Our wind tunnel's test group needs a powered scale model of a hybrid electric eVTOL aircraft, with the stand that holds it in the airstream. The aircraft's designers must learn how wings, lift rotors and pushers disturb each other in hover, transition and cruise before they freeze the full-size layout.

The outer lines are fixed: two wings, fins at the rear tips, eight lift rotors along two booms, and two ducted pushers close behind the rear wing. The scale is open.

Operators set each rotor's speed separately. They record three forces and three moments on the whole model, and the load on each lift rotor by itself. Cables must not disturb these readings. One stop must cut drive power to all rotors. Drives must come out for repair with the model on its stand.

The tunnel's column ends in a flange 815 mm below the centreline, with a 60 mm spigot and holes for eight M20 screws on a 125 mm circle. Controllers, 48 V supply and chilled water are outside the tunnel.

We build one. The maker is a precision engineering firm with sheet-metal work, welding, printing, composite lay-up, turning, grinding and multi-axis milling, and suppliers of mouldings, forgings, castings, electronics and coatings.

| Target | Limit |
|---|---|
| Wind speed | 40 m/s |
| Lift rotor diameter | at least 450 mm |
| Model width over all | at most 1.8 m |
| Thrust per lift rotor, still air | at least 40 N |
| Thrust per pusher at 40 m/s | at least 15 N |
| Drive power at 48 V | at most 9.5 kW |
| Run at full power | 30 min |
| Rearmost part of model to column axis | at least 2 m |
| Mass on column | at most 1,400 kg |
| Outer lines | within 0.2 mm |
| Rotor balancing | ISO 21940-11, G 6.3 |
| Cost, model and stand | €500,000 |

The designer's answer:

**Scale and load cases**

The aircraft is 3.25 lift rotor diameters wide over its fins. The width limit therefore allows rotors of about 550 mm, and the brief asks for 450 mm. I take 500 mm, which makes the model 1,625 mm wide. Rotor axes stand 535 mm apart, so neighbouring discs clear each other by about 35 mm.

Hover is mild. The hard case is a lift rotor edgewise in 40 m/s: up to 115 N of thrust and 9.3 N m of tilt at its hub. At stall the wings add 240 N in front and 350 N behind.

- All upward: 8 × 115 + 240 + 350 = 1,510 N.
- Roll, one side running: 4 × 115 N × 0.47 m + 4 × 9.3 = 254 N m.
- Pitch, rear four running: 2 × 115 N × (0.27 + 0.79) m = 244 N m, and about 47 N m from the weight.
- A lost blade: 87 g at 130 mm and 408 rad/s leaves 1.9 kN. I double it for suddenness.

**Where the stand may touch the air**

| Choice | Taken | Rejected, and why |
|---|---|---|
| Support | sting cranked down through the belly, then aft | straight sting through the tail: the pusher rings leave 56 mm around the axis, so it must be under 112 mm thick, cuts the tail away and stands in the pushers' wash |
| Drives | a motor at each rotor | one motor and shafts per boom: the speeds can't be set separately |
| Wings | solid metal | carbon skins: moulds for a single set |
| Booms | each in one piece with its pods | separate pods and links: seams across the blends, and more joints to work loose |
| Support head | castings from foam patterns | welded boxes: many formed plates for round bodies that are needed once |

The sting runs 382 mm below the balance axis. The rearmost rotor edge is 2.36 m ahead of the post's axis.

**One path for the measured load**

A bought six-component balance, 44 mm across and 250 mm long, sits amid the lift rotors. It takes 2.5 kN of lift and 400 N m, against 1,510 N and about 290 N m above. Ground 1:10 tapers hold both ends.

Around it runs a steel box beam, 96 mm square with 6 mm walls, which carries both wings and four frames. The fuselage shells only give the shape, so they come off without touching the balance's joints.

Each lift motor stands on its own load cell, rated 300 N and 20 N m. The pushers have none; their thrust shows only in the total.

A lost blade may break cell or balance, so both have catches, which touch nothing in a normal run:

- Under each pod cap a ring ends 2 mm above the motor adapter, which is 94 mm across and can't pass the ring's 88 mm bore. 3.8 kN at the rotor, 55 mm above the adapter, tilts a loose unit with 209 N m and pushes the cap up at one edge with about 2.3 kN. Two M3 screws would carry 2.1 kN each, and in class 8.8 they yield at 3.2 kN; the cap has four, and the worst carries 1.4 kN. The turning can may rub on the cap until the motor has braked.
- Without its balance the core could rise off the strut: 1,510 N of lift exceeds the weight of the model, about 120 kg or 1,180 N. So a steel bar on each side of the balance holder reaches through the core's window, 3 mm clear above, below and in front. At 290 N m the balance bends by about 2 mrad, which moves the core 0.4 mm there. If it breaks, that moment loads the two M8 screws of each bar with 2.2 kN each. The lost blade's 3.8 kN, 0.24 m above the balance axis, can add 0.9 kN m until the motor has braked, and the worst screw then carries about 10 kN; in class 8.8 they shear at about 17 kN. Yaw is left out: at the rearmost rotor the same force turns the core with 3.8 × 0.94 = 3.6 kN m, and what stops that has to be worked out before release.

**Ten drives**

| Drive | Needed | Motor gives | Speed |
|---|---|---|---|
| Lift | 1.5 N m | 1.8 N m rated, 3 peak | 3,900 rpm |
| Pusher | 1.15 N m | 1.2 N m rated, 1.25 peak | 9,700 rpm |

All are direct-drive outrunners, so there is no gearbox in a 126 mm pod. In hover a lift rotor should give 46 N: ideal power is about 450 W, and the shaft gives 1.5 × 408 = 612 W. A pusher at 40 m/s should give 18 N, or 720 W of useful work from about 1,170 W.

The lift motor's bearings are 28 mm apart between centres, so the tilt loads each with 9.3 / 0.028 = 330 N. With 115 N of thrust that equals about 360 N; at 2.7 kN, the usual rating for 10 × 22 × 6 mm, a bearing lasts (2,700 / 360)³ = 420 million turns, or 1,800 h.

The pods are closed and full power lasts 30 min, so water cools the motors. On each side 0.6 l/min passes five motors in a row, and 550 W of loss warms it by 13 K.

One hub fits all ten shafts. Hub, rotor, plate and cap are balanced as a set, with set screws in eight threads of the plate. Hub, rotor and plate then stay screwed together; a key and a pin bring them and the cap back to the same angle.

**Booms against a lost blade**

The last pod hangs 349 mm behind the rear wing's joint. At the joint's rear screws, 3.8 kN × 316 mm bends a section of about 5,700 mm³ sideways: about 210 MPa, against 275 MPa yield for 6061-T6. So below its leads the rear link stays solid except at its connectors, and only the middle link is hollowed wide. Twist must still be added: the rotor runs 0.12 m above this section, which makes 0.45 kN m.

**The sting's joints**

The strut is 60 mm thick near the belly; the roll case bends it to only 4 MPa, so strength doesn't set its size. Behind it come two barrels. Each joint has a spigot 118 mm long, drawn in by six M20 cone-point screws, with about 125 kN together. The last joint's ring face then opens at 125 kN × 56 mm = 7 kN m. I estimate 4.9 kN m of dead weight there. A quarter less pull, common with a torque wrench, leaves 5.3 kN m, and a lost blade isn't counted: the pull must be measured and the blade's kick worked out first.

About 17 kN m reaches the post, which is 180 mm thick below its collar: 30 MPa. The foot's ring face opens at 25 mm × the total preload, so the column's eight M20 need 17 / (8 × 0.025) = 85 kN each; I ask for 110 kN.

**Materials and processes for a single set**

| Pieces | Material | Process, and what it asks |
|---|---|---|
| Shells, nose, tail, booms | 6061-T6 | roughed, then five-axis milled; every pocket open to a cutter |
| Wings, fins, wing covers, rotors | 7075-T6 | five-axis milled; wing channels open below |
| Boom covers, pylons, shrouds, strut covers, frames, tray | 6061-T6 | milled |
| Saddles, nut plates, balance block | 7075-T6 | milled |
| Hubs, plates, motor adapters | 7075-T6 | turned and drilled; pilots in one setting |
| Hub caps, spinners, pod caps | 6061-T6 | turned |
| Core | S355 | bought tube, milled on all sides |
| Catch bars | S355 | milled |
| Barrels, spigots, post | S355 | turned; the barrels' bores stay as bought |
| Crank | 42CrMo4 | milled from a forged slab, crack-tested |
| Balance adapter, holder | 42CrMo4 | turned, tapers ground |
| Head nose, knuckle, housing | cast iron | foam-pattern casting; windows let the sand out |
| Connector panels | 5052-H32 | laser-cut and bent |
| Amplifier board | FR4 | etched and placed |

Motors, load cells, balance, sensors, connectors and fasteners are bought.

**Leads that don't pull**

Leads and hoses run from the pods through booms and wings to connector panels and hose unions at the core. From there they cross to the strut in long slack hairpins, and a rubber block grips them at the strut's top. A pull from below ends there. They continue behind the strut under a cover, along the front barrel under three straps, and down to one floor plug. The supply has a two-channel stop contactor, and the motors brake into a resistor.

**Building and servicing it**

Post, housing, knuckle and head nose go up first, then the barrels and the crank, each screwed fast before the next. The core is lowered onto the strut with the balance inside, and the catch bars are screwed to the balance holder through its windows. Wings follow, then the booms from below, pushers, lift units, shells, and the rotors last.

To change a lift motor, take off the rotor, the pod cap and the boom covers beside it, part its plugs and hoses, then undo four screws. The unit lifts out with its load cell.

**Check against the brief**

| Target | Verdict |
|---|---|
| Wind speed 40 m/s | to be tested; loads are worked at this speed |
| Rotor at least 450 mm | met, 500 mm |
| Width at most 1.8 m | met, 1,625 mm |
| Lift thrust 40 N | to be tested; estimate 46 N |
| Pusher thrust 15 N | to be tested; estimate 18 N |
| Power 9.5 kW | not shown yet: 7.2 kW at the shafts at the torque needed, and 1.1 kW of motor loss, make 8.3 kW; the losses of leads and controllers have to be added |
| 30 min run | to be tested |
| 2 m to column axis | met, 2.36 m |
| Mass 1,400 kg | met, 1,230 kg specified, about 1,226 kg estimated piece by piece |
| Lines within 0.2 mm | missed at the open holes over the screws in the skin, up to 13 mm deep, until they are filled flush; the rest to be tested by measuring |
| G 6.3 | to be tested; needs a balancing machine |
| Separate speeds and loads | provided; cable influence to be tested with check loads |
| One stop | to be tested |
| Drives out on the stand | met for the lift units; the pushers come down with their pylons, but their leads have no slack drawn yet; it must be added and tested |
| Column flange and centreline | met: 815 mm, eight M20 on 125 mm, 60 mm register; this is 12 mm deep, and the buyer must give the spigot's length |
| €500,000 | not costed, which must be done before release; solid wings, foam patterns, barrels from hollow bar and one hub for all motors serve it |

Weak spots still open:

- The head is bolted level, so there are no pitch or yaw sweeps. The buyer must say whether the tests need them.
- The pusher motors have only 4% torque in hand, on an estimate; a bench run must confirm it, or a stronger motor go in.
- A lost blade may overload its load cell, rated 300 N, and the balance, rated 600 N sideways. The catches that then hold lift unit and core rest on sums and are untried; they need a pull test as well.
- The screen is a missed need, and this can't stay: before release, everyone must be behind one that stops a blade whenever the drives have power or a rotor still turns. A lift blade leaves with 87 g at 53 m/s, about 150 J with its spin. The screen's place, material and thickness have to be worked out from that and from the tunnel's walls and windows, which the buyer must name. The model doesn't have it. 
- The wings' upright modes, estimated near 22, 40, 54 and 64 Hz, lie within the lift rotors' speed range. Full speed is 65 Hz, on top of the last, so the stiffness or mass of wings or booms must change to move it. A vibration survey must then clear the speeds used.
- The seams at the wing roots have to be waxed for a run.

design.py (build123d, millimetres) builds the pieces and their assembly, and ends with product, the parts list, where each made piece names the folder of its shop programs. Its other words: bodies: what moves as one, the first standing still; joins: how the copies of a body hold; joints: a tree, each at 0 in the pose drawn; cables: drawn only; order: each copy with the way it comes from, and how far; show: about six seconds of the product at work; stands: false if it is held, hung or bolted down; mounted: what a wall, door or bench holds; yearly: how many are made in a year; spec: the ratings, loads, sizes and flows of such a product; drives: what moves each axis. Part 1 of 4:

FILE: design.py
"""Powered wind tunnel model of a lift-plus-cruise aircraft, on its cranked sting.

Airframe pieces are drawn in the aircraft's frame: x to its left, y aft from the front rotor hubs, z up from the balance axis.
"""

import functools
import math
from typing import NamedTuple

from build123d import *


HEIGHT = 815  # balance axis above the floor
SIDES = (1, -1)  # left, right

# Screw holes by thread size
CLEARANCE = {3: 3.4, 4: 4.5, 5: 5.5, 6: 6.6, 8: 9, 10: 11, 16: 17.5}  # ISO 273, medium
COUNTERBORE = {3: 6.5, 4: 8, 5: 10, 6: 11, 8: 15, 10: 17.5, 16: 25}
COUNTERSINK = {3: 8, 4: 10, 5: 12, 6: 16}
PITCH = {3: 0.5, 4: 0.7, 5: 0.8, 6: 1, 8: 1.25, 10: 1.5, 16: 2, 20: 2.5, 23: 1, 24: 3}
CAP_HEADS = {2: (3.8, 2), 3: (5.5, 2.5), 4: (7, 3), 5: (8.5, 4), 6: (10, 5), 8: (13, 6), 10: (16, 8), 16: (24, 14)}  # ISO 4762: head, key
FLAT_HEAD = 2.24  # ISO 10642: head diameter over thread size
PRESS, SLIP = 0.02, 0.1  # holes for m6 dowels: under size where they are pressed in, over size where a second feature locates too

# Fuselage lines: y, half width, belly, crown
SKIN = [(-124, 0, -100, -100), (-89, 59, -132, -38), (13, 101, -152, 39), (172, 134, -159, 120), (372, 159, -159, 152), (593, 168, -156, 150),
        (815, 155, -151, 146), (1010, 129, -132, 140), (1150, 93, -100, 120), (1243, 47, -66, 50), (1272, 0, -20, -20)]
ROOM = [(-112, 0, -97, -97), (-80, 48, -127, -41), (18, 83, -148, 36), (172, 123, -155, 115), (372, 150, -155, 148), (593, 158, -152, 146),
        (815, 150, -147, 142), (1005, 121, -128, 136), (1140, 75, -98, 117), (1228, 38, -64, 54), (1260, 0, -17, -17)]
NOSE_JOINT, MIDDLE_JOINT, TAIL_JOINT = 0, 540, 1150
LUG_LENGTH, LUG_HEIGHT, LUG_THICK = 24, 44, 8
LUGS = [(NOSE_JOINT + LUG_LENGTH / 2, 87, -58), (TAIL_JOINT - LUG_LENGTH / 2, 82, 10)]  # y, x of the land, z
FRAMES = [(255, 139, -10), (MIDDLE_JOINT - 16, 159, -3), (MIDDLE_JOINT + 16, 159, -3), (1106, 93, 8)]  # y, x of the land, z
FRAME_OVALS = [(128, 138), (152, 141), (152, 141), (79, 106)]  # half width, half height
FRAME_THICK, FRAME_TOP, LAND_HEIGHT, SHELL_SCREW_PITCH = 12, 68, 44, 28
SHELL_DOWEL_PLAY = (0.4, 0.05, 0.05, 0.4)  # the middle frames locate the shells
ROOF, ROOT_SEAM = 118, 0.2  # the lowest line of the seams between wings and shells, and their width; they are waxed for a run
STRUT_GAP = (570, 994, 36, 30)  # belly opening: front, rear, half widths there

# Wings: 2% camber, set at 3 degrees
LEADING_EDGE, INCIDENCE, CAMBER, TRAILING_EDGE = 145, 3, 0.02, 1.2
BELLY_DROP = 34  # the root's fairing below the section
SEAT, SPLIT = 137, 149  # underside of the tenons and seat of the wing covers; their top and the seat of the boom covers


class Wing(NamedTuple):
    root: tuple  # x, leading edge, chord
    tip: tuple
    thickness: float
    flare: float  # x at which the root's fairing ends
    hump: float  # rise of the trailing edge to the fuselage's crown
    saddle: float  # y of the saddle and of the cable channel
    link: int  # the boom's link that it carries
    cover_screws: tuple  # first x, last x
    seam: tuple  # where its fairing meets the fuselage, seen from the side: y, z and radius of each corner


FRONT = Wing((80, 243, 242), (500, 108, 158), 0.15, 112, 19, 330, 0, (130, 402), ((243, 135, 30), (253, ROOF, 11), (340, ROOF, 200), (485.2, 129, 11)))
REAR = Wing((48, 958, 238), (802, 1345, 130), 0.14, 78, 0, 1040, 2, (95, 428), ((957.8, 131, 11), (1060, ROOF, 200), (1300, ROOF, 11)))
WINGS = (FRONT, REAR)
CHANNEL_WIDTH, SPUR, COVER_WIDTH, COVER_ROOT, COVER_ROWS, COVER_GAP = 28, 22, 52, 44, 40, 0.15
TENON_AT, TENON_LENGTH, TENON_SCREWS, TENON_WINDOW, TENON_END = 186, 84, (25, 66), (32, 42), 23
FIN_ROWS = [(91, 1376, 120, 9), (LEADING_EDGE, 1343, 150, 11), (394, 1455, 76, 8)]  # z, leading edge, chord, thickness
TONGUE_Y, TONGUE_Z, TONGUE = 1396, 143, (6, 56, 8)
TONGUE_SCREW_PITCH, FIN_SCREW_HEAD, FIN_SLOT = 32, 9.5, 6.3  # the slot is deeper than the tongue is long

# Booms: three straight links between four pods
FIRST_POD, LINK_LENGTH, LINK_ANGLES = (440, 0), 535, (8.5, 0, -12)
BOOM_WIDTH, BOOM_TOP, BOOM_SHOULDER, BOOM_KEEL, POD_BLEND = 54, 180, 134, 88, 24
POD_LINE = [(29, 118), (52, 150), (63, 186), (57, 206), (34, 219)]  # radius, z
POD_RIM, POD_TOP = 199, POD_LINE[-1][1]
POD_BORE, POD_FLOOR, POD_WELL, POD_WELL_FLOOR, POD_SCREW_RADIUS, POD_CAP_SEAT = 96, 165, 60, 155, 54, 4
BOOM_COVER, BOOM_COVER_SCREWS, BOOM_COVER_ROOF, BOOM_FLOOR = 358, (40, 293), 173, 117
BOOM_HOLLOW, BOOM_LEDGES, TENON_BED = (44, 276), (131, 163), 112  # the wide hollow, its floor and roof; the solid length under a tenon
POD_WAY, POD_WAY_HEIGHT, POD_WAY_LENGTH, POD_SUMP = 127, 41, 102, 32  # floor of the passage from a pod into its link, through which a unit's plugs are drawn
UNIT_PLUG, UNIT_PLUG_AT, PYLON_PLUG_AT, PYLON_PLUG_SLOPE = (20, 14, 8), (96, 136), (-22, -2), 27  # the motor's plug; y and z in the boom and in the pylon
SMALL_PLUG, SENSOR_PLUG_X, HOSE_PLUG_X, UPPER_ROW, UNION = 6, 3.5, 10, 8.5, (6, 20)  # the plugs of sensors and hoses lie in a row above the motor's
ACCELEROMETER_AT, ACCELEROMETER, ACCELEROMETER_FOOT, ACCELEROMETER_HOLES = 165, (14, 16, 9), 3, 22

# Lift units, from the pod's floor up
CELL_HEIGHT, CELL_FOOT, CELL_SEAT, CELL_CIRCLE, ADAPTER_THICK = 14, 8, 5, 80, 6
MOTOR_LENGTH, LEAD_RADIUS, NIPPLE, NIPPLE_X = 43, 25, (4, 5), 8  # the nipples lead to the water jacket in the motor's base
LIFT_MOTOR, PUSHER_MOTOR = (62, 52, 20, 22, 6, 30), (50, 42, 20, 19, 5, 25)  # can, core, stack, bearing's outside and width, bolt circle
MOTOR_PILOT, SHAFT, KEY, KEYWAY_TOP, SHAFT_END, SHAFT_TAP = 19, 10, (3, 3, 12), 6.4, 36, 8  # key to DIN 6885
CODE_RING, CAN_FOOT, PICKUP, PICKUP_GAP, PICKUP_HOLE = (1, 6), 8, (9, 22, 14), 0.5, 7  # the ring's thickness and height
PICKUP_RADIUS, PUSHER_PICKUP_RADIUS = (motor[0] / 2 + CODE_RING[0] + PICKUP_GAP + PICKUP[0] / 2 for motor in (LIFT_MOTOR, PUSHER_MOTOR))
HUB_FLANGE, HUB_THICK, HUB_PILOT, HUB_LENGTH, HUB_CIRCLE = 52, 7, 20, 19, 38
PLATE_DIAMETER, SPINNER_PLATE, PLATE_THICK, PILOT_PLAY, HUB_WASHER = 60, 80, 5, 0.02, (8.4, 16, 1.6)
TRIM_HOLES, CAP_PIN, CAP_PIN_INSET = (50, 8, 22.5), (2.5, 8), 3  # circle, number and first angle; the pin's size and its way in from the cap's rim
DISC_BOTTOM, DISC_TOP = 3, 15  # the rotor's centre disc, from the hub's foot
LIFT_DISC, CAP_HEIGHT, LIFT_BLADES = 84, 27, 4
LIFT_BLADE = [(36, 26, 5, 8), (47, 27, 7, 8), (60, 33, 14, 7.5), (78, 43, 20, 6.5), (105, 50, 19, 5.5), (145, 48, 14, 4.6), (190, 41, 10, 3.8),
              (225, 33, 8, 3), (243, 26, 7, 2.6), (249.5, 17, 7, 2.2)]  # radius, chord, pitch, thickness
PICKUP_SCREW, PICKUP_LEAD = (0, -7, 4), (0, 5, 0)
CAP_HOLLOW = [(PLATE_DIAMETER / 2 + 0.5, 0), (PLATE_DIAMETER / 2, 0.5), (PLATE_DIAMETER / 2, 10), (11, 10), (11, 22), (0, 22)]
CELL_TOP = POD_FLOOR + CELL_HEIGHT
MOTOR_FACE = CELL_TOP + ADAPTER_THICK

# Pushers, from the shroud's front face aft
PUSHER_X, PUSHER_Y, PUSHER_Z = 125, 1198, 115
NACELLE, NACELLE_LENGTH, PYLON_LENGTH, PYLON_TIP = 92, 81, 130, (4, 15)  # the tip's radius and rise
RING, RING_WALL, RING_START, RING_CHORD, STRUT_THICK, STRUT_CHORD = 228, 6, 71, 25, 4, 9.5
STRUT_ROOT, STRUT_EDGE = 6.5, 1.5
PUSHER_WALL, PUSHER_FACE, PUSHER_LEAD_RADIUS, PUSHER_WINDOW = 7, 37, 19, (30, 12.5)
SHROUD_SCREWS = [(32, -8), (-32, -8), (23, 23), (-23, 23)]
PYLON_SCREWS = [(24, -14), (-24, -14), (-21, -44), (21, -44)]
SPINNER_LENGTH, SPINNER_SEAT, SPINNER_WALL, SPINNER_HOLLOW, PUSHER_BLADES = 64, 59.5, 2, 54, 5
PUSHER_BLADE = [(41, 17, 30, 5.4, 0), (49, 14, 31, 4.2, 0), (58, 19, 43, 3.4, 1), (70, 23, 42, 3, 2), (86, 23, 37, 2.6, 1.5), (100, 18, 33, 2.2, 0.5), (105.5, 13, 32, 2, 0)]  # as LIFT_BLADE, and the rake

# Core and balance
CORE_TUBE, CORE, CORE_WALL, CORE_FRONT, CORE_REAR = (100, 8, 16), 96, 6, 245, 1115  # side, wall and corner as bought; side and wall as milled
CORE_WINDOWS, STRUT_SLOT = [(450, 110), (680, 190), (1040, 90)], (76, 186)  # y and length of each window
SADDLE, SADDLE_TOP, SADDLE_SCREWS, SADDLE_DOWELS, SADDLE_SLOT = (76, 110), 129, (52, 84), [(26, 24), (-26, -24)], 30
BALANCE_CENTRE, BALANCE_LENGTH, BALANCE_DIAMETER = 795, 250, 44  # amid the eight lift rotors, 40 behind the model's centre of mass
BALANCE_FRONT, BALANCE_REAR = BALANCE_CENTRE - BALANCE_LENGTH / 2, BALANCE_CENTRE + BALANCE_LENGTH / 2
TAPER_LENGTH, TAPER_SMALL, TAPER_LARGE, TAPER_KEY = 50, 30, 35, 14  # 1:10
KEYWAY_FLOOR, KEY_PIN, DRAW_SEAT = 12, (6, 12), 16  # from the axis; a ground pin; from the balance's end to the head of its draw screw
JACK_THREAD = (20, 22)  # a screw in it presses on the slackened draw screw and frees the taper
BLOCK_Y, BLOCK_LENGTH, BLOCK_WIDTH, BLOCK_TOP, BLOCK_SEAT, BLOCK_SCREWS = 916, 88, 80, 43, (67, 110), (48, 60)
BLOCK_FRONT, BLOCK_REAR = BLOCK_Y - BLOCK_LENGTH / 2, BLOCK_Y + BLOCK_LENGTH / 2
ADAPTER_BORE, ADAPTER_RIM, ADAPTER_FLANGE, ADAPTER_CIRCLE = 50, 76, 10, 64
ADAPTER_REAR = BLOCK_REAR + ADAPTER_FLANGE
ADAPTER_LENGTH = ADAPTER_REAR - BALANCE_REAR + TAPER_LENGTH
HOLDER_DIAMETER, HOLDER_LENGTH, HOLDER_Y, HOLDER_SCREWS, HOLDER_DOWELS, HOLDER_DOWEL_HOLE = 72, 130, 632, (34, 42), 56, (8 - PRESS, 14)
NUT_PLATE, NUT_PLATE_SCREWS, WING_SCREW_SEAT, HOLDER_SCREW_SEAT = (68, 110, 16), 60, 142, 16

# Catches, which hold the model if the balance breaks, and a lift unit if its load cell does
CATCH_BAR, CATCH_CORNER, CATCH_Y, CATCH_SEAT = (50, 124, 16), 17, 650, 34  # 3 inside the core's window; the seat is a flat on the balance holder
CATCH_SCREWS, CATCH_HEAD, CATCH_GAP = (599, 665), 7, 2  # y of the screws, and their heads' seat in the bar; from motor adapter to pod cap

# Instruments
TRAY_Y, TRAY, TRAY_SCREWS, TRAY_THICK = 765, (100, 190), (60, 174), 6
TRAY_TOP = CORE / 2 + TRAY_THICK
BOARD_Y, BOARD, BOARD_HOLES, STANDOFF = 737, (84, 100, 1.6), (74, 90), 8
BOARD_PLUGS, BOARD_PLUG_TOP = [(0, 43), (0, -43), (-24, 43)], TRAY_TOP + STANDOFF + BOARD[2] + 6  # data system, balance, inclinometer
INCLINOMETER_Y, INCLINOMETER, INCLINOMETER_FOOT, INCLINOMETER_HOLES = 821, (36, 36, 15), 5, 48
PANEL_Y, PANEL_LENGTH, PANEL_Z, PANEL_REACH, PANEL_SCREWS = 846, 124, -10, 126, (84, 22)
SHEET, PANEL_RISE, PANEL_BEND, SOCKET_HOLE, SOCKET_DEPTH, PLUG_FOOT, PLUG_TOP = 2, 44, 2, 23.4, 18, 12, 62
HARNESS_PLUG, HARNESS_PLUG_AT = (98, 132, 90), (-136, 1400, -HEIGHT)  # on the floor
SOCKETS = [(x, PANEL_Y + y) for y in (-42, 0, 42) for x in (73, 108)]

# Sting. Sections of the crank: front y and z, rear y and z, half thickness
STING_Z, STRUT_TOP, STRUT_Y = -382, -26, 662
CRANK = [(580, STRUT_TOP, 744, STRUT_TOP, 32), (574, -92, 751, -90, 30), (594, -165, 780, -153, 30), (640, -248, 835, -216, 33), (697, -336, 900, -273, 42),
         (790, -409, 973, -308, 54), (934, -445, 1061, -317, 66), (1115, -456, 1173, -310, 76), (1316, -464, 1316, -300, 82)]
CRANK_END = CRANK[-1][0]
WEB = [(750, -140), (852, -140), (852, -245), (800, -245)]  # carries the strut cover
WEB_THICK = 20
FRONT_BARREL = [(CRANK_END, 87), (1669, 106), (2050, 119)]  # y, radius
REAR_BARREL = [(2050, 119), (2518, 130)]
BARREL_GROOVE, GROOVE, BARREL_BORES = 2284, (6, 3), (118, 140)  # the bores, as the hollow bar comes
BANDS, BAND = (1422, 1669, 2040), (9, 1.5)
STING_JOINTS = [(CRANK_END, 1), (REAR_BARREL[0][0], -1), (REAR_BARREL[-1][0], -1)]  # y of each face, and the way its spigot points
SPIGOTS, SPIGOT_LENGTH, SPIGOT_PLAY, CRANK_SPIGOT_BORE, STING_DOWELS = (124, 180, 220), 118, 0.06, 25, (72, 104, 120)
CONE_SCREW, CONE_SCREWS, CONE_STATION, CONE_DRAW, CONE_PILOT, CONE_MOUTH = (20, 25), 6, 60, 1, (6, 14), 1.5  # each seat lies off its screw by the draw
REGISTERS, REGISTER_DEPTH, SPIGOT_SCREWS, SPIGOT_SEAT = (40, 160), 10, ((80, 6, 0), (184, 12, 15)), 92  # on the crank and on the head; circle, number and first angle
LIFTING_THREAD, LIFTING_POINTS = (16, 26), (1040, 1720, 2240, 2810)  # for an eye bolt over the centre of mass of crank, barrels and head
HEAD_SQUARE, HEAD_CORNER, HEAD_END, HEAD_EDGE = 300, 2840, 3060, 4
HEAD_FRONT = REAR_BARREL[-1][0]
HEAD_LENGTH = HEAD_END - HEAD_FRONT
HEAD_WALL, HEAD_BORE, HEAD_MOUTH, HEAD_FLANGE, HEAD_SCREWS, HEAD_DOWEL = 24, 126, 142, 32, (190, 50), 105  # two rows of three screws; the dowel lies below the axis
LEVEL_Y, LEVEL, LEVEL_HOLES, LEVEL_SEAT = 2945, (150, 90, 76), 120, 20  # the digital level on the head
# Knuckle, housing and post of the head. Each body: width, front, rear, bottom, top. The head's drives for pitch and yaw are left out, and it is bolted level
CHIN, CHIN_CORNER, CHIN_EDGE = (HEAD_SQUARE, HEAD_END, 3355, -570, STING_Z + HEAD_SQUARE / 2), 100, 20
ARM, ARM_CORNER, ARM_EDGE = (380, 3080, 3830, -301, -143), 130, 70
SNOUT, SNOUT_EDGE = (580, 3380, 4260, -615, -311), 40
TRUNK, TRUNK_CORNER, TRUNK_EDGE = (620, 3960, 4560, -659, -176), 200, 140
SNOUT_PAD, SNOUT_PAD_AT, SNOUT_BOSS, SNOUT_BOSS_AT, SNOUT_RISE = (80, 90), (-157, -500), (56, 32), (-202, -500), 14  # x and z on the front face
CAST_WALL, CAST_WINDOW, ARM_FLOOR = 18, 150, 32
RIB, RIB_DEPTH, RIB_CORNER, RIB_ROOT = 16, 120, 12, 8  # inside the housing, from its top
ARM_SEAT, ARM_SEAT_Y, ARM_JOINT, ARM_SEAT_THICK, PAD_EDGE = (230, 280), 3570, -305, 30, 3  # the pads on which knuckle and housing meet
ARM_SCREWS, ARM_SCREW_ROWS, ARM_SCREW_WAY, ARM_DOWELS = 160, (-105, 0, 50, 100), 32, 160  # the rear rows take the sting's moment
POST_Y, POST, POST_TOP = 4200, 100, 168
POST_FOOT, POST_COLLAR, POST_SEATS, POST_CIRCLE = 180, (260, 30), (160, 150), 220  # the seats in the housing's floor and roof
POST_BOSSES, POST_BOSS, POST_FACES = (270, 196), 60, (TRUNK[3] - 6, TRUNK[4] + 6)  # diameters, length, and z of their outer faces
POST_REGISTER, POST_FOOT_CIRCLE = (60, 12), 125
STRUT_COVER = [(732, -110), (985, -110), (985, -246), (1160, -304), (1160, -316)]  # y, z
STRUT_COVER_EDGE = [(1080, -323), (1000, -323), (930, -310), (892, -290), (858, -260), (826, -230), (785, -190), (753, -150)]  # along the crank it ends in a land, not in a feather edge
STRUT_COVER_HALF, STRUT_COVER_FOOT, STRUT_COVER_WALL, STRUT_COVER_SEAT = 24, 35, 5, 15
STRUT_COVER_SCREWS = [(836, -169), (836, -208), (953, -153), (953, -193)]
GROMMET, GROMMET_AT, GROMMET_BORES = (56, 16), (901, -136), (28, 18)  # length and height; y and z
GROMMET_SEAT, GROMMET_SQUEEZE = 21, 1  # on each side

# Drives: N m and degrees a second. At full speed a lift rotor takes 1.5 N m and gives 46 N; edgewise in 40 m/s it gives up to 115 N, and 9.3 N m of tilt at its hub.
# A pusher takes up to 1.15 N m, and gives 21 N in still air, 23 N in 32 m/s and 18 N in 40 m/s.
DRIVES = {"Lift": {"rated": 1.8, "peak": 3, "speed": 23400}, "Pusher": {"rated": 1.2, "peak": 1.25, "speed": 58200}}
EDGEWISE_THRUST, EDGEWISE_ARM = 115, 81

# Leads and hoses. Inside the model: diameters, lanes in each wing's channel (aft of the middle, z), levels over the core, sockets
POWER_LEAD, SIGNAL_LEAD, PICKUP_CORD, TRUNK_LEAD, HOSE = 7, 3, 2, 5, 4
POWER_LANES, POWER_LEVELS = [(-5, 140.7), (2.5, 140.7), (-9, 140.7), (-2, 140.7), (5, 140.7)], (80, 88, 96, 88, 80)  # lift units 1 to 4, pusher
SIGNAL_LANES, SIGNAL_LEVELS = [(-9, 147), (5, 147), (-12, 147), (1, 147), (7, 147), (11, 145)], (96, 100, 110, 106, 102, 104)  # the same, accelerometer
HOSE_LANES, HOSE_LEVEL = [(-11, 140), (10.7, 140)], 74  # front wing, rear wing
OVER_TENON = (155, 161, 168)  # z of power leads, of signal leads, and of the hose from pod to pod
DROPS, DROP_UNION_Z = [(55, 957), (55, 945), (55, 933)], 10  # x and y at which the data lead and the two hoses pass the core
BALANCE_LEAD = [(BALANCE_DIAMETER / 2, 858), (37, 858), (37, 765), (62, 735), (62, 694)]  # x and y, from its live end out through the core's window
SLACK_AHEAD, SLACK_BEHIND, SLACK_TOP, SLACK_PITCH = (670, 44, 48), (1050, 18, 36), -56, 8  # loops across the balance: y of the bight, x of the way back, width; their levels
POWER_SOCKETS, SIGNAL_SOCKET, SLACK_LAYERS = (0, 1, 3, 5, 4), 2, (1, 0, 3, 2, 5, 4)
POWER_STRANDS = [[(7.2, 6.3), (0, 6.3), (3.6, 0), (10.8, 0), (7.2, -6.3)], [(-3.6, 0), (-7.2, 6.3), (0, -6.3), (-10.8, 0), (-7.2, -6.3)]]
TRUNK_STRAND, DATA_STRAND, HOSE_STRANDS = (2.6, -1.5), (0, 3), [(4.7, 2.7), (7, -1)]
# Down the strut cover, round the barrel (y, degrees from the top) and in a loop to the floor
POWER_BUNDLE, SIGNAL_BUNDLE = 15, 10
POWER_DUCT = [(0, 893, -110), (0, 893, -235), (0, 985, -291), (0, 1070, -302), (0, 1175, -293)]
POWER_WRAP = [(1316, 27), (BANDS[0], 48), (BANDS[1], 63), (1880, 80), (1975, 95), (BANDS[2], 111), (2095, 132)]
POWER_LOOP = [(-51, 2130, -530), (-48, 2130, -604), (-45, 2130, -735), (-74, 2205, -690), (-86, 2245, -646), (-86, 2322, -646), (-140, 2320, -690), (-180, 2320, -790), (-180, HARNESS_PLUG_AT[1], -790)]
SIGNAL_DUCT = [(0, 915, -110), (0, 915, -226), (0, 990, -273), (0, 1070, -286), (12, 1175, -276)]
SIGNAL_WRAP = [(1316, -25), (BANDS[0], -50), (1485, -61), (1545, -72), (1605, -83), (BANDS[1], -95), (1715, -107), (1760, -120), (1800, -135), (1840, -150)]
SIGNAL_LOOP = [(-2, 1900, -515), (20, 1900, -590), (0, 1950, -690), (-26, 2010, -730), (-14, 2120, -700), (-56, 2300, -650), (-92, 2345, -700), (-92, 2345, -800), (-92, HARNESS_PLUG_AT[1], -800)]
SLING_EYE, SHACKLE = (-86, 2287, -594), (7, 18, 24)  # the shackle's bar, and its width and length inside
TIE, LOOP_TIES = (4.8, 1.3), [(POWER_LOOP[1:3], 0, 14.3), (SIGNAL_LOOP[0:2], 0.5, 9), (SIGNAL_LOOP[1:3], 0.75, 9)]  # the run, how far along it, and the radius drawn tight

UP = (Align.CENTER, Align.CENTER, Align.MIN)
DOWN = (Align.CENTER, Align.CENTER, Align.MAX)
AFT, FORWARD, DOWNWARD = Rot(-90, 0, 0), Rot(90, 0, 0), Rot(180, 0, 0)  # where a piece's z points
ADAPTER, HOLDER = (Pos(0, y, 0) * Rot(0, 0, 180) * AFT for y in (ADAPTER_REAR, BALANCE_FRONT + TAPER_LENGTH))
LIFT_PICKUP = Pos(PICKUP_RADIUS, 0, MOTOR_FACE)
PUSHER_PICKUP = Pos(PICKUP_LEAD[1], PUSHER_PICKUP_RADIUS, PUSHER_FACE) * Rot(0, 0, 90)


# ---------------------------------------------------------------- places and holes


def outward(side):
    return Rot(0, 90 * side, 0)


def grid(across, along):
    return [(x * across / 2, y * along / 2) for y in (-1, 1) for x in (-1, 1)]


def circle_of(diameter, count=4, start=45):
    return [(diameter / 2 * math.cos(a), diameter / 2 * math.sin(a)) for a in (math.radians(start + 360 * k / count) for k in range(count))]


def at(points, z=0):
    return [Pos(x, y, z) for x, y in points]


def sunk(places, depth):
    return [place * Pos(0, 0, -depth) for place in places]


def drill(places, diameter, depth):
    """Holes from each place down its z. A tapped hole is drawn at the thread's major diameter."""
    with Locations(*places):
        Cylinder(diameter / 2, depth, align=DOWN, mode=Mode.SUBTRACT)


def dowel_holes(places, size, depth):
    """For a pair of dowels: the first hole locates, the second only keeps the piece from turning."""
    for place, play in zip(places, (0, SLIP)):
        drill([place], size + play, depth)


def counterbore(places, size, through, above):
    """For cap screws whose heads bear at these places."""
    drill(places, CLEARANCE[size], through)
    drill(sunk(places, -above), COUNTERBORE[size], above)


def countersink(places, size, through, above):
    """For flush screws whose heads end at these places."""
    mouth, radius = COUNTERSINK[size] / 2, CLEARANCE[size] / 2
    rise = mouth - FLAT_HEAD * size / 2
    with BuildPart() as tool:
        with BuildSketch(Plane.XZ):
            Polygon((0, -through), (radius, -through), (radius, rise - mouth + radius), (mouth, rise), (mouth, rise + above), (0, rise + above), align=None)
        revolve(axis=Axis.Z)
    with Locations(*places):
        add(tool.part, mode=Mode.SUBTRACT)


def turned(*points):
    """The half section of a round piece, as (radius, z), with z along its axis."""
    with BuildSketch(Plane.XZ) as section:
        Polygon(*points, align=None)
    return section.sketch


def pod_place(side, k):
    """Under lift rotor k, with y along the link behind it (the last pod: along the link ahead)."""
    place = Pos(side * FIRST_POD[0], FIRST_POD[1], 0)
    for angle in LINK_ANGLES[:k]:
        place = Pos(side * LINK_LENGTH * math.sin(math.radians(angle)), LINK_LENGTH * math.cos(math.radians(angle)), 0) * place
    return place * Rot(0, 0, -side * LINK_ANGLES[min(k, 2)])


def unit_place(side, k):
    """As pod_place, with y toward the wing that brings the unit's leads."""
    return pod_place(side, k) if k % 2 == 0 else pod_place(side, k - 1) * Pos(0, LINK_LENGTH, 0) * Rot(0, 0, 180)


def link_middle(side, k):
    return pod_place(side, k) * Pos(0, LINK_LENGTH / 2, 0)


def tenon_place(side, wing):
    return pod_place(side, wing.link) * Pos(0, TENON_AT, 0)


def pusher_place(side):
    return Pos(side * PUSHER_X, PUSHER_Y, PUSHER_Z) * AFT


# ---------------------------------------------------------------- fuselage


@functools.cache
def fuselage_lines(rows):
    """Plan, belly and crown lines, each round at nose and tail."""
    lines = [[Vector(0, row[0], row[k]) for row in rows] for k in (1, 2, 3)]
    return [Edge.make_spline(p, [Vector(0, 0, (b - a).Z) for a, b in (p[:2], p[-2:])], parameters=list(range(len(p))), scale=False) for p in lines]


def station(rows, y):
    """Half width, belly and crown at y."""
    return [line.find_intersection_points(Axis((0, y, 0), (0, 0, 1)))[0].Z for line in fuselage_lines(tuple(rows))]


def skin_x(y, z):
    half, belly, crown = station(SKIN, y)
    return half * math.sqrt(1 - ((2 * z - belly - crown) / (crown - belly)) ** 2)


def half_oval(y, half, belly, crown):
    middle, high = (crown + belly) / 2, (crown - belly) / 2
    points = [Vector(half * math.sin(k * math.pi / 12), y, middle + high * math.cos(k * math.pi / 12)) for k in range(13)]
    oval = Edge.make_spline(points, [Vector(way * half * math.pi / 12, 0, 0) for way in (1, -1)], parameters=list(range(13)), scale=False)
    return Wire([oval, Edge.make_line(oval @ 1, oval @ 0)])


@functools.cache
def half_body(rows):
    """The left half, lofted through oval sections that close up toward the ends."""
    front, length = rows[0][0], rows[-1][0] - rows[0][0]
    stations = [front + length * (1 - math.cos(math.pi * (k + 0.25) / 32.5)) / 2 for k in range(33)]
    return Solid.make_loft([half_oval(y, *station(rows, y)) for y in stations])


def root_notch(wing):
    """The side view of the notch in which a wing lies; its root is cut to the same line."""
    corners = [corner[:2] for corner in wing.seam]
    with BuildSketch() as notch:
        Polygon((corners[0][0], 200), *corners, (corners[-1][0], 200), align=None)
        for y, z, radius in wing.seam:
            fillet(notch.vertices().sort_by_distance((y, z))[0], radius)
    return Plane.YZ * notch.sketch


def shell_between(front, rear):
    """The left wall of the fuselage between two stations, with the notches for the wings."""
    with BuildPart() as wall:
        add(half_body(tuple(SKIN)))
        add(half_body(tuple(ROOM)), mode=Mode.SUBTRACT)
        with Locations((0, (front + rear) / 2, 0)):
            Box(400, rear - front, 400, mode=Mode.INTERSECT)
        for wing in WINGS:
            extrude(Pos(0, 0, -ROOT_SEAM) * root_notch(wing), 150, both=True, mode=Mode.SUBTRACT)
    return wall.part


def shell_screws(side, lands):
    """Flush screws through a centre shell, two at each land, with their heads just under the skin."""
    spots = [(y, z + way * SHELL_SCREW_PITCH / 2) for y, _, z in lands for way in (-1, 1)]
    return [Pos(side * math.floor(min(skin_x(y + dy, z + dz) for dy, dz in grid(8, 8)) * 2) / 2, y, z) * outward(side) for y, z in spots]


def land_places(side, lands, offsets=(-SHELL_SCREW_PITCH / 2, SHELL_SCREW_PITCH / 2)):
    return [Pos(side * x, y, z + dz) * outward(side) for y, x, z in lands for dz in offsets]


def shell_dowels(side):
    return land_places(side, FRAMES, [0])


@functools.cache
def side_shell(start, end):
    """A quarter of the fuselage, which is screwed and dowelled to two frames."""
    with BuildPart() as shell:
        add(shell_between(start, end))
        for lands, length, height in ((FRAMES, FRAME_THICK + 8, LAND_HEIGHT + 14), (LUGS, LUG_LENGTH + 14, LUG_HEIGHT + 14)):
            for y, x, z in lands:
                with BuildSketch(Plane.YZ):
                    with Locations((y, z)):
                        RectangleRounded(length, height, 6)
                extrude(amount=x, mode=Mode.SUBTRACT)
        with BuildSketch(Plane.YZ):  # room for the rear saddle
            with Locations((REAR.saddle, ROOF)):
                RectangleRounded(SADDLE[1] + 6, 70, 6)
        extrude(amount=SADDLE[0] / 2 + 2, mode=Mode.SUBTRACT)
        front, rear, wide, narrow = STRUT_GAP
        with BuildSketch(Plane.XY.offset(-100)):  # the belly clears strut and cover all round
            with BuildLine():
                nose = CenterArc((0, front + wide), wide, 180, 180)
                FilletPolyline(nose @ 1, (narrow, rear), (-narrow, rear), nose @ 0, radius=12)
            make_face()
        extrude(amount=-100, mode=Mode.SUBTRACT)
        countersink(shell_screws(1, FRAMES + LUGS), 5, 20, 10)
        drill(sunk(shell_screws(1, FRAMES + LUGS), -10.4), 12.5, 10)  # spot face
        for place, play in zip(sunk(shell_dowels(1), -5), SHELL_DOWEL_PLAY):
            drill([place], 6 + play, 5)
    return shell.part


def make_left_front_shell():
    return side_shell(NOSE_JOINT, MIDDLE_JOINT)


def make_right_front_shell():
    return mirror(make_left_front_shell(), Plane.YZ)


def make_left_rear_shell():
    return side_shell(MIDDLE_JOINT, TAIL_JOINT)


def make_right_rear_shell():
    return mirror(make_left_rear_shell(), Plane.YZ)


def end_shell(front, rear, lug):
    """Nose or tail, with a lug on each side that the centre shells screw into."""
    y, x, z = lug
    with BuildPart() as shell:
        add(shell_between(front, rear))
        with BuildSketch(Plane.XZ.offset(-y)):
            with Locations((x - LUG_THICK / 2, z)):
                RectangleRounded(LUG_THICK, LUG_HEIGHT, 2)
        extrude(amount=LUG_LENGTH / 2, both=True)
        drill(land_places(1, [lug]), 5, LUG_THICK)
        mirror(about=Plane.YZ)
    return shell.part


def make_nose():
    return end_shell(SKIN[0][0], NOSE_JOINT, LUGS[0])


def make_tail():
    return end_shell(TAIL_JOINT, SKIN[-1][0], LUGS[1])


def frame_screws(k):
    return at([(-25, FRAMES[k][0]), (25, FRAMES[k][0])], FRAME_TOP)


def frame_dowel(k, z=FRAME_TOP):
    return Pos(0, FRAMES[k][0], z)


def frame(k):
    """A bulkhead that slides onto the core, with a land on each side for the shells"""
    (y, x, z), (half, high) = FRAMES[k], FRAME_OVALS[k]
    with BuildPart() as part:
        with BuildSketch(Plane.XZ.offset(-y)) as outline:
            with Locations((0, z)):
                Ellipse(half, high)
                Rectangle(2 * x, LAND_HEIGHT)
            with Locations((0, FRAME_TOP + 50)):
                Rectangle(400, 100, mode=Mode.SUBTRACT)
            fillet([v for v in outline.vertices() if abs(v.X) < x - 1], 6)
            with Locations((0, -0.2)):  # it hangs on the core's roof
                RectangleRounded(CORE + 0.4, CORE + 0.4, 6, mode=Mode.SUBTRACT)
            if half > 100:
                with Locations(*[(side * (x + CORE / 2 - 14) / 2, z - 8) for side in SIDES]):
                    SlotOverall(100, x - CORE / 2 - 44, rotation=90, mode=Mode.SUBTRACT)
                with Locations((0, (z - high - CORE / 2) / 2)):
                    SlotOverall(120, 52, mode=Mode.SUBTRACT)
        extrude(amount=FRAME_THICK / 2, both=True)
        drill(frame_screws(k), CLEARANCE[4], FRAME_TOP - CORE / 2 + 1)
        drill([frame_dowel(k)], 6 - PRESS, FRAME_TOP - CORE / 2 + 1)
        for side in SIDES:
            drill(land_places(side, [FRAMES[k]]), 5, 17)
            drill(land_places(side, [FRAMES[k]], [0]), 6 - PRESS, 13)
    return part.part


def make_front_frame():
    return frame(0)


def make_middle_frame():
    return frame(1)


def make_rear_frame():
    return frame(3)


# ---------------------------------------------------------------- wings and fins


def half_thickness(s):
    """NACA four-digit thickness at s of the chord, for a section of thickness 1."""
    return 5 * (0.2969 * math.sqrt(s) - 0.126 * s - 0.3516 * s**2 + 0.2843 * s**3 - 0.1036 * s**4)


def aerofoil(point):
    """A closed section through point(turn, face): turn runs from 0 at the nose to 1 at the trailing edge, face is 1 above and -1 below. The trailing edge is rounded."""
    steps, faces = 16, []
    for face in (1, -1):
        ways = [(point(b, face) - point(a, face)) * (1e5 / steps) for a, b in ((0, 1e-5), (1 - 1e-5, 1))]
        faces.append(Edge.make_spline([point(k / steps, face) for k in range(steps + 1)], ways, parameters=list(range(steps + 1)), scale=False))
    upper, lower = (edge @ 1 for edge in faces)
    aft = (faces[0] % 1 + faces[1] % 1).normalized()
    return Wire([*faces, Edge.make_three_point_arc(upper, (upper + lower) / 2 + aft * 0.4 * (upper - lower).length, lower)])


def along_chord(turn):
    """Points crowd at the nose, where the section curves most."""
    return (1 - math.cos(turn * 0.85 * math.pi)) / (1 - math.cos(0.85 * math.pi))


def planform(wing, x):
    """Leading edge and chord at x; the centre section is unswept."""
    share = max(abs(x) - wing.root[0], 0) / (wing.tip[0] - wing.root[0])
    return [a + (b - a) * share for a, b in zip(wing.root[1:], wing.tip[1:])]


def wing_z(wing, x, y, face):
    front, chord = planform(wing, x)
    s = min(max((y - front) / chord, 0), 1)
    camber_line = LEADING_EDGE + chord * s * (4 * CAMBER * (1 - s) - math.tan(math.radians(INCIDENCE)))
    return camber_line + face * (wing.thickness * chord * half_thickness(s) + TRAILING_EDGE / 2 * s)


def wing_section(wing, x):
    front, chord = planform(wing, x)
    drop = BELLY_DROP * min((wing.flare - abs(x)) / (wing.flare - wing.root[0]), 1) ** 2 * (abs(x) < wing.flare)
    rise = wing.hump * max(1 - (x / wing.root[0]) ** 2, 0)

    def point(turn, face):
        s = along_chord(turn)
        fairing = rise * s**2.5 if face > 0 else -drop * math.sin(turn * math.pi)
        return Vector(x, front + s * chord, wing_z(wing, x, front + s * chord, face) + fairing)

    return aerofoil(point)


@functools.cache
def half_wing(wing):
    """The left half: centre section, root fairing and straight panel, cut to the seam where it lies on the fuselage."""
    root = wing.root[0]
    with BuildPart() as skin:
        loft([Face(wing_section(wing, root * k / 4)) for k in range(5)])
        loft([Face(wing_section(wing, root + (wing.flare - root) * k / 4)) for k in range(5)])
        loft([Face(wing_section(wing, x)) for x in (wing.flare, wing.tip[0])], ruled=True)
        with BuildSketch(Plane.YZ):
            with Locations((wing.root[1] + (6 if wing is FRONT else -6), 0)):  # the front wing's panel sweeps forward past its notch
                Rectangle(wing.root[2] + 20, SPLIT + 20, align=Align.MIN)
            add(Plane.YZ.to_local_coords(root_notch(wing)), mode=Mode.SUBTRACT)
        extrude(amount=wing.flare - 1, both=True, mode=Mode.SUBTRACT)
    return skin.part


def channel_point(wing, x, across=0):
    """On the left cable channel at x, or so far aft of it."""
    start, end = Vector(wing.root[0], wing.saddle), tenon_place(1, wing).position
    way = (end - start).normalized()
    return start + way * ((x - start.X) / way.X) + Vector(-way.Y, way.X) * across


def strip(wing, width, start, end):
    """The plan of a strip along the channel, from x = start to end."""
    a, b = channel_point(wing, start), channel_point(wing, end)
    with BuildSketch() as plan:
        with Locations(Pos((a + b) / 2) * Rot(0, 0, math.degrees(math.atan2((b - a).Y, (b - a).X)))):
            RectangleRounded((b - a).length, width, 6)
    return plan.sketch


def cover_screws(side, wing):
    first, last = wing.cover_screws
    spots = [channel_point(wing, first + (last - first) * k / 4, way * COVER_ROWS / 2) for k in range(5) for way in (-1, 1)]
    return [Pos(side * p.X, p.Y, round(wing_z(wing, p.X, p.Y, -1) + 0.3, 1)) * DOWNWARD for p in spots]


def saddle_screws(wing):
    return [Pos(0, wing.saddle, WING_SCREW_SEAT) * p for p in at(grid(*SADDLE_SCREWS))]


def saddle_dowels(wing, z):
    return [Pos(0, wing.saddle, z) * p for p in at(SADDLE_DOWELS)]


def tenon_screws(side, wing, z=SPLIT):
    return [tenon_place(side, wing) * p for p in at(grid(*TENON_SCREWS), z)]


def tenon_dowel(side, wing, z):
    """One in each tenon, so that two far apart set each boom's toe."""
    return tenon_place(side, wing) * Pos(0, TENON_SCREWS[1] / 2, z)


def pylon_plan(gap):
    """The outline of a pusher pylon's seat on the left wing."""
    nose = PUSHER_Y - PYLON_LENGTH
    with BuildSketch() as plan:
        Polygon((PUSHER_X - PYLON_TIP[0], nose), (PUSHER_X + PYLON_TIP[0], nose), (PUSHER_X + NACELLE / 2, PUSHER_Y), (PUSHER_X + NACELLE / 2, PUSHER_Y + 60),
                (PUSHER_X - NACELLE / 2, PUSHER_Y + 60), (PUSHER_X - NACELLE / 2, PUSHER_Y), align=None)
        offset(amount=gap)
        with Locations((PUSHER_X, nose + 1)):
            Circle(PYLON_TIP[0] + 1 + gap)
    return plan.sketch


def pylon_screws(side):
    spots = [(PUSHER_X + x, PUSHER_Y + y) for x, y in PYLON_SCREWS]
    return [Pos(side * x, y, round(wing_z(REAR, x, y + 5, 1), 1)) for x, y in spots]


def fin_screws(side):
    return [Pos(side * (REAR.tip[0] + FIN_SCREW_HEAD), TONGUE_Y + way * TONGUE_SCREW_PITCH / 2, TONGUE_Z) * outward(side) for way in (-1, 1)]


def tenon_window():
    """The room in which the leads come up into the boom, over a rounded edge"""
    with BuildPart() as plate:
        Box(TENON_LENGTH, TENON_LENGTH, SPLIT - SEAT, align=DOWN)
        with BuildSketch():
            RectangleRounded(*TENON_WINDOW, 8)
        extrude(amount=SEAT - SPLIT, mode=Mode.SUBTRACT)
        fillet(plate.faces().sort_by(Axis.Z)[-1].inner_wires()[0].edges(), 2.5)
    with BuildPart() as room:
        Box(TENON_WINDOW[0] + 8, TENON_WINDOW[1] + 8, SPLIT - SEAT, align=DOWN)
        add(plate.part, mode=Mode.SUBTRACT)
    return Pos(-6, 0, SPLIT) * room.part


def half_wing_with_tenon(wing):
    """The left half with what both wings have: tenon, cable channel and the rebate for its cover"""
    tenon, gap = Plane(tenon_place(1, wing)), BOOM_WIDTH / 2 + 0.2
    end = tenon.origin.X
    with BuildPart() as part:
        add(half_wing(wing))
        with BuildSketch(tenon):  # the boom passes ahead of and behind the tenon
            for way in (-1, 1):
                with Locations((0 if wing is REAR else 50, way * (TENON_LENGTH / 2 + 100))):
                    RectangleRounded(2 * gap + (0 if wing is REAR else 100), 200, 3.5)
            if wing is FRONT:
                with Locations((TENON_END + 50, 0)):
                    Rectangle(100, 200)
        extrude(amount=200, mode=Mode.SUBTRACT)
        for start, height in ((SPLIT, 30), (SEAT, -30)):
            with BuildSketch(tenon.offset(start)):
                Rectangle(2 * gap, 2 * TENON_LENGTH)
            extrude(amount=height, mode=Mode.SUBTRACT)
        extrude(Pos(0, 0, SEAT) * strip(wing, COVER_WIDTH + 2 * COVER_GAP, COVER_ROOT + 10 - COVER_GAP, end), -30, mode=Mode.SUBTRACT)
        add(tenon * tenon_window(), mode=Mode.SUBTRACT)
        with BuildSketch(Plane.XY.offset(SADDLE_TOP)):  # seat for the saddle
            with Locations((0, wing.saddle)):
                RectangleRounded(SADDLE[0] + 1, SADDLE[1] + 1, 8)
        extrude(amount=-20, mode=Mode.SUBTRACT)
        with BuildSketch(Plane.XY.offset(SPLIT)):
            with BuildLine():
                FilletPolyline((-20, wing.saddle), channel_point(wing, wing.root[0]), channel_point(wing, end - 12), radius=20)
                offset(amount=CHANNEL_WIDTH / 2)
            make_face()
        extrude(amount=-40, mode=Mode.SUBTRACT)
        countersink(tenon_screws(1, wing), 6, 13, 1)
        drill([tenon_dowel(1, wing, SPLIT)], 6 if wing is FRONT else 6 + 2 * SLIP, SPLIT - SEAT)  # the front wing locates the boom
        drill([Pos(p.position.X, p.position.Y, SEAT) * DOWNWARD for p in cover_screws(1, wing)], 3, 11)
    return part.part


def whole_wing(wing, half):
    with BuildPart() as part:
        add(half)
        mirror(about=Plane.YZ)
        counterbore(saddle_screws(wing), 8, 30, 30)
        dowel_holes([p * DOWNWARD for p in saddle_dowels(wing, SADDLE_TOP)], 8, 14)
    return part.part


def make_front_wing():
    return whole_wing(FRONT, half_wing_with_tenon(FRONT))


def make_rear_wing():
    with BuildPart() as half:
        add(half_wing_with_tenon(REAR))
        extrude(Pos(0, 0, SEAT) * pylon_plan(0.3), -30, mode=Mode.SUBTRACT)
        with BuildSketch():  # the nacelle stands in the trailing edge
            with Locations((PUSHER_X, PUSHER_Y - 0.3 + 50)):
                RectangleRounded(NACELLE + 8, 100, 3.5)
        extrude(amount=200, mode=Mode.SUBTRACT)
        with BuildSketch(Plane.XY.offset(SPLIT)):  # spur from the pylon to the channel
            SlotCenterPoint((PUSHER_X, 1106), channel_point(REAR, PUSHER_X), SPUR)
            with Locations(channel_point(REAR, PUSHER_X + SPUR - 2, CHANNEL_WIDTH / 2 - 1)):  # room for the hose to turn
                Circle(8)
        extrude(amount=-20, mode=Mode.SUBTRACT)
        countersink(pylon_screws(1), 4, 20, 5)
        with BuildSketch(Plane.XY.offset(TONGUE_Z)) as tongue:
            with Locations((REAR.tip[0], TONGUE_Y)):
                Rectangle(2 * TONGUE[0], TONGUE[1])
                with Locations((-TONGUE[0] / 2, 0)):
                    Rectangle(TONGUE[0], TONGUE[1] + 8)
            fillet([v for v in tongue.vertices() if abs(v.X - REAR.tip[0]) < 0.1 and abs(v.Y - TONGUE_Y) < TONGUE[1] / 2 + 1], 3.5)
        extrude(amount=TONGUE[2] / 2, both=True)
        drill(sunk(fin_screws(1), FIN_SCREW_HEAD - TONGUE[0]), 4, 15)
    return whole_wing(REAR, half.part)


@functools.cache
def wing_cover(wing):
    """Closes the left cable channel from below, flush with the skin."""
    tenon = Plane(tenon_place(1, wing))
    with BuildPart() as cover:
        extrude(Pos(0, 0, SEAT) * strip(wing, COVER_WIDTH, COVER_ROOT + 10, tenon.origin.X), -30)
        add(half_wing(wing), mode=Mode.INTERSECT)
        with BuildSketch(tenon):
            Rectangle(BOOM_WIDTH + 0.4, 200)
        extrude(amount=200, mode=Mode.SUBTRACT)
        if wing is REAR:
            extrude(Pos(0, 0, SEAT) * pylon_plan(0.3), -30, mode=Mode.SUBTRACT)
        countersink(cover_screws(1, wing), 3, 12, 2)
    return cover.part


def make_left_front_cover():
    return wing_cover(FRONT)


def make_right_front_cover():
    return mirror(wing_cover(FRONT), Plane.YZ)


def make_left_rear_cover():
    return wing_cover(REAR)


def make_right_rear_cover():
    return mirror(wing_cover(REAR), Plane.YZ)


def fin_section(z, front, chord, thickness):
    """Flat on the inboard face, where the wing's tip seats, and cambered outboard."""
    x, nose = REAR.tip[0], 2
    points = [Vector(x + nose + (thickness - nose) * 2 * half_thickness(s) - (nose - TRAILING_EDGE) * s, front + s * chord, z) for s in (along_chord(k / 12) for k in range(13))]
    camber = Edge.make_spline(points, [points[1] - points[0] - Vector(0, points[1].Y - front, 0), points[-1] - points[-2]], parameters=list(range(13)), scale=False)
    corner = Edge.make_tangent_arc(points[0], (-1, 0, 0), (x, front + nose, z))
    return Face(Wire([camber, corner, Edge.make_line(corner @ 1, (x, front + chord, z)), Edge.make_line((x, front + chord, z), points[-1])]))


@functools.cache
def make_left_fin():
    with BuildPart() as fin:
        loft([fin_section(*row) for row in FIN_ROWS], ruled=True)
        with BuildSketch(Plane.YZ.offset(REAR.tip[0])):
            with Locations((TONGUE_Y, TONGUE_Z)):
                RectangleRounded(TONGUE[1] + 14, TONGUE[2] + 0.1, 3)
        extrude(amount=FIN_SLOT, mode=Mode.SUBTRACT)
        countersink(fin_screws(1), 4, 6, 3)
    return fin.part


def make_right_fin():
    return mirror(make_left_fin(), Plane.YZ)


# ---------------------------------------------------------------- booms


def boom_section():
    """Round above, and a keel below."""
    half = BOOM_WIDTH / 2
    with BuildSketch(Plane.XZ) as section:
        with BuildLine():
            Polyline((half, BOOM_TOP - half), (half, BOOM_SHOULDER), (0, BOOM_KEEL), (-half, BOOM_SHOULDER), (-half, BOOM_TOP - half))
            ThreePointArc((-half, BOOM_TOP - half), (0, BOOM_TOP), (half, BOOM_TOP - half))
        make_face()
        fillet(section.vertices().group_by(Axis.Y)[1], 30)
        fillet(section.vertices().group_by(Axis.Y)[0], 4)
    return section.sketch


def pod():
    """A spinning top, whose point lies on the keel."""
    with BuildPart() as part:
        with BuildSketch(Plane.XZ):
            with BuildLine():
                tip = RadiusArc((0, BOOM_KEEL), (5.4, BOOM_KEEL + 2.6), -7)
                flank = Spline(tip @ 1, *POD_LINE, tangents=[tip % 1, (-1, 0.2)])
                Polyline(flank @ 1, (0, POD_TOP), (0, BOOM_KEEL))
            make_face()
        revolve(axis=Axis.Z)
    return part.part


def pod_cap_screws(z):
    return at(circle_of(2 * POD_SCREW_RADIUS, 4, 0), z)


def accelerometer_place(side):
    return pod_place(side, 1) * Pos(0, ACCELEROMETER_AT, BOOM_FLOOR)


def accelerometer_screws(z):
    return at([(0, -ACCELEROMETER_HOLES / 2), (0, ACCELEROMETER_HOLES / 2)], z)

def boom_skin():
    """Four pods that swell out of three links, with wide blends all round."""
    with BuildPart() as skin:
        with Locations(*[pod_place(1, k) for k in range(4)]):
            add(pod())
        for k in range(3):
            extrude(pod_place(1, k) * boom_section(), LINK_LENGTH, dir=Plane(pod_place(1, k)).y_dir)
        round_faces = skin.faces().filter_by(GeomType.REVOLUTION) + skin.faces().filter_by(GeomType.SPHERE)
        on_pods = {edge for face in round_faces for edge in face.edges()}
        on_links = {edge for face in skin.faces() if face not in round_faces and face.bounding_box().min.Z < BOOM_TOP for edge in face.edges()}
        fillet([edge for edge in skin.edges() if edge in on_pods and edge in on_links], POD_BLEND)
    return skin.part


@functools.cache
def make_left_boom():
    """Links and pods in one piece. A cap closes each pod and a cover each link."""
    units = [unit_place(1, k) for k in range(4)]
    with BuildPart() as boom:
        add(boom_skin())
        split(bisect_by=Plane.XY.offset(POD_RIM), keep=Keep.BOTTOM)
        for k in range(3):
            middle, tenon = Plane(link_middle(1, k)), TENON_AT - LINK_LENGTH / 2
            with BuildSketch(middle.offset(SPLIT)):  # the cover's seat
                Rectangle(2 * BOOM_WIDTH, BOOM_COVER + 2 * COVER_GAP)
            extrude(amount=BOOM_TOP, mode=Mode.SUBTRACT)
            with BuildSketch(middle.offset(SPLIT)):
                Rectangle(CHANNEL_WIDTH, BOOM_COVER)
            extrude(amount=SEAT - SPLIT, mode=Mode.SUBTRACT)
            trough = (CHANNEL_WIDTH, BOOM_COVER)  # the outer links carry pods, so they are cut no deeper than the leads need, and the overhung one only at its sockets
            for (width, length), floor in [(trough, BOOM_FLOOR), (BOOM_HOLLOW, BOOM_LEDGES[0])] if k == 1 else [(trough, POD_WAY)]:
                bed = tenon - TENON_BED / 2
                spans = [(-length / 2, length / 2)] if k == 1 else [(-length / 2, bed), (bed + TENON_BED if k == 0 else -bed, length / 2)]
                with BuildSketch(middle.offset(SPLIT)):
                    for start, end in spans:
                        with Locations((0, (start + end) / 2)):
                            RectangleRounded(width, end - start, 11)
                extrude(amount=floor - SPLIT, mode=Mode.SUBTRACT)
            for turn in (0, 180):  # a passage into the pod at each end
                with BuildSketch(Plane(middle.location * Rot(0, 0, turn) * Pos(0, LINK_LENGTH / 2, POD_WAY) * FORWARD)):
                    RectangleRounded(CHANNEL_WIDTH, POD_WAY_HEIGHT, 5, align=(Align.CENTER, Align.MIN))
                extrude(amount=POD_WAY_LENGTH, mode=Mode.SUBTRACT)
            drill([link_middle(1, k) * p for p in at(grid(*BOOM_COVER_SCREWS), SPLIT)], 3, 10)
        for diameter, floor in ((POD_BORE, POD_FLOOR), (POD_WELL, POD_WELL_FLOOR), (POD_SUMP, POD_WAY)):
            drill([unit * Pos(0, 0, POD_RIM) for unit in units], diameter, POD_RIM - floor)
        drill([unit * p for unit in units for p in at(circle_of(CELL_CIRCLE), POD_FLOOR)], 4, 11)
        drill([unit * p for unit in units for p in pod_cap_screws(POD_RIM)], 3, 11)
        for wing in WINGS:
            with BuildSketch(Plane(tenon_place(1, wing)).offset(SEAT)):
                with Locations((0 if wing is REAR else TENON_END + 0.5 - 50, 0)):
                    RectangleRounded(100, TENON_LENGTH + 8, 4)
            extrude(amount=30, mode=Mode.SUBTRACT)
            drill(tenon_screws(1, wing, SEAT), 6, 17)
            drill([tenon_dowel(1, wing, SEAT)], 6 - PRESS, 13)
        drill([accelerometer_place(1) * p for p in accelerometer_screws(0)], 3, 9)
    return boom.part


def make_right_boom():
    return mirror(make_left_boom(), Plane.YZ)


def boom_cover_screws():
    return at(grid(*BOOM_COVER_SCREWS), 14)


def make_boom_cover():
    """The round top of a link. It lifts off between the pods, and opens plugs, leads and boom screws."""
    with BuildPart() as cover:
        extrude(Pos(0, 0, -SPLIT) * boom_section(), BOOM_COVER / 2, both=True)
        split(bisect_by=Plane.XY)
        Box(CHANNEL_WIDTH, BOOM_COVER, BOOM_COVER_ROOF - SPLIT, align=UP, mode=Mode.SUBTRACT)
        with BuildSketch():
            RectangleRounded(*BOOM_HOLLOW, 7)
        extrude(amount=BOOM_LEDGES[1] - SPLIT, mode=Mode.SUBTRACT)
        counterbore(boom_cover_screws(), 3, 14, 20)
    return cover.part


def make_pod_cap():
    """The pod's shoulder, on a spigot in its bore. The spigot reaches down over the motor adapter's rim, and holds the unit if its load cell breaks."""
    high, mouth, spigot, end = POD_TOP - POD_RIM, LIFT_MOTOR[0] / 2 + 1.5, POD_BORE / 2 - 0.03, MOTOR_FACE + CATCH_GAP - POD_RIM
    with BuildPart() as cap:
        add(Pos(0, 0, -POD_RIM) * pod())
        split(bisect_by=Plane.XY)
        revolve(turned((0, end), (spigot - 0.5, end), (spigot - 0.5, -4), (spigot, -3.5), (spigot, 0), (0, 0)), Axis.Z)
        revolve(turned((0, end), (44, end), (44, high - 10), (mouth, high - 4), (mouth, high), (0, high)), Axis.Z, mode=Mode.SUBTRACT)
        counterbore(pod_cap_screws(POD_CAP_SEAT), 3, POD_CAP_SEAT, high)
    return cap.part


# ---------------------------------------------------------------- drive units


def make_load_cell():
    """Six-component rotor balance: a hub on four gauged beams, which stand at 60 MPa at its full range"""
    with BuildPart() as cell:
        Cylinder(20, CELL_HEIGHT, align=UP)
        with PolarLocations(CELL_CIRCLE / 2, 4, 45):
            Cylinder(6.5, CELL_FOOT, align=UP)
            with Locations((-12, 0, 1.5)):
                Box(22, 9, 6, align=UP)
        with Locations((0, 0, CELL_HEIGHT)):
            Cylinder(8, 2, align=UP)
        drill(at(circle_of(CELL_CIRCLE), CELL_FOOT), CLEARANCE[4], CELL_FOOT)
        counterbore([p * DOWNWARD for p in at(circle_of(LIFT_MOTOR[5]), CELL_SEAT)], 4, CELL_HEIGHT, CELL_SEAT)
    return cell.part


def make_speed_pickup():
    """Reads speed, angle and index off the code ring. The boss round its lead locates it and lines the hole"""
    with BuildPart() as pickup:
        Box(*PICKUP[:2], PICKUP_SCREW[2], align=UP)
        with Locations((0, 4, 0)):
            Box(PICKUP[0], 14, PICKUP[2], align=UP)
        with Locations(PICKUP_LEAD):
            Cylinder((PICKUP_HOLE - SLIP) / 2, 5, align=DOWN)
        drill([Pos(PICKUP_SCREW)], CLEARANCE[3], PICKUP_SCREW[2])
    return pickup.part


def make_code_ring(motor):
    """Magnetic scale round the foot of the can, level with the pickup"""
    with BuildPart() as ring:
        Cylinder(motor[0] / 2 + CODE_RING[0], CODE_RING[1], align=UP)
        Hole((motor[0] + SLIP) / 2)
    return ring.part


def make_motor_adapter():
    """Between load cell and motor, located on each by a pilot"""
    radius, pilot = POD_BORE / 2 - 1, MOTOR_PILOT / 2 - 0.03
    with BuildPart() as adapter:
        revolve(turned((5, 2.5), (8.03, 2.5), (8.03, 0.5), (8.53, 0), (radius - 0.5, 0), (radius, 0.5), (radius, ADAPTER_THICK - 0.5), (radius - 0.5, ADAPTER_THICK),
                       (pilot, ADAPTER_THICK), (pilot, ADAPTER_THICK + 1), (pilot - 0.5, ADAPTER_THICK + 1.5), (5, ADAPTER_THICK + 1.5)), Axis.Z)
        drill(at(circle_of(LIFT_MOTOR[5]), ADAPTER_THICK), CLEARANCE[4], ADAPTER_THICK)
        drill(at(circle_of(CELL_CIRCLE), ADAPTER_THICK), 9, ADAPTER_THICK)  # the driver reaches the cell's screws
        with BuildSketch():  # open to the rim, so that the motor comes off with its plug and hoses
            with Locations((0, LEAD_RADIUS + 15)):
                RectangleRounded(24, 42, 5.5)
        extrude(amount=ADAPTER_THICK, mode=Mode.SUBTRACT)
        drill([Pos(PICKUP_RADIUS, 0, ADAPTER_THICK) * Pos(PICKUP_LEAD)], PICKUP_HOLE, ADAPTER_THICK)
        drill([Pos(PICKUP_RADIUS, 0, ADAPTER_THICK) * Pos(PICKUP_SCREW[:2])], 3, ADAPTER_THICK)
    return adapter.part


def bearing_seats(motor):
    return (3, 37 - motor[4])
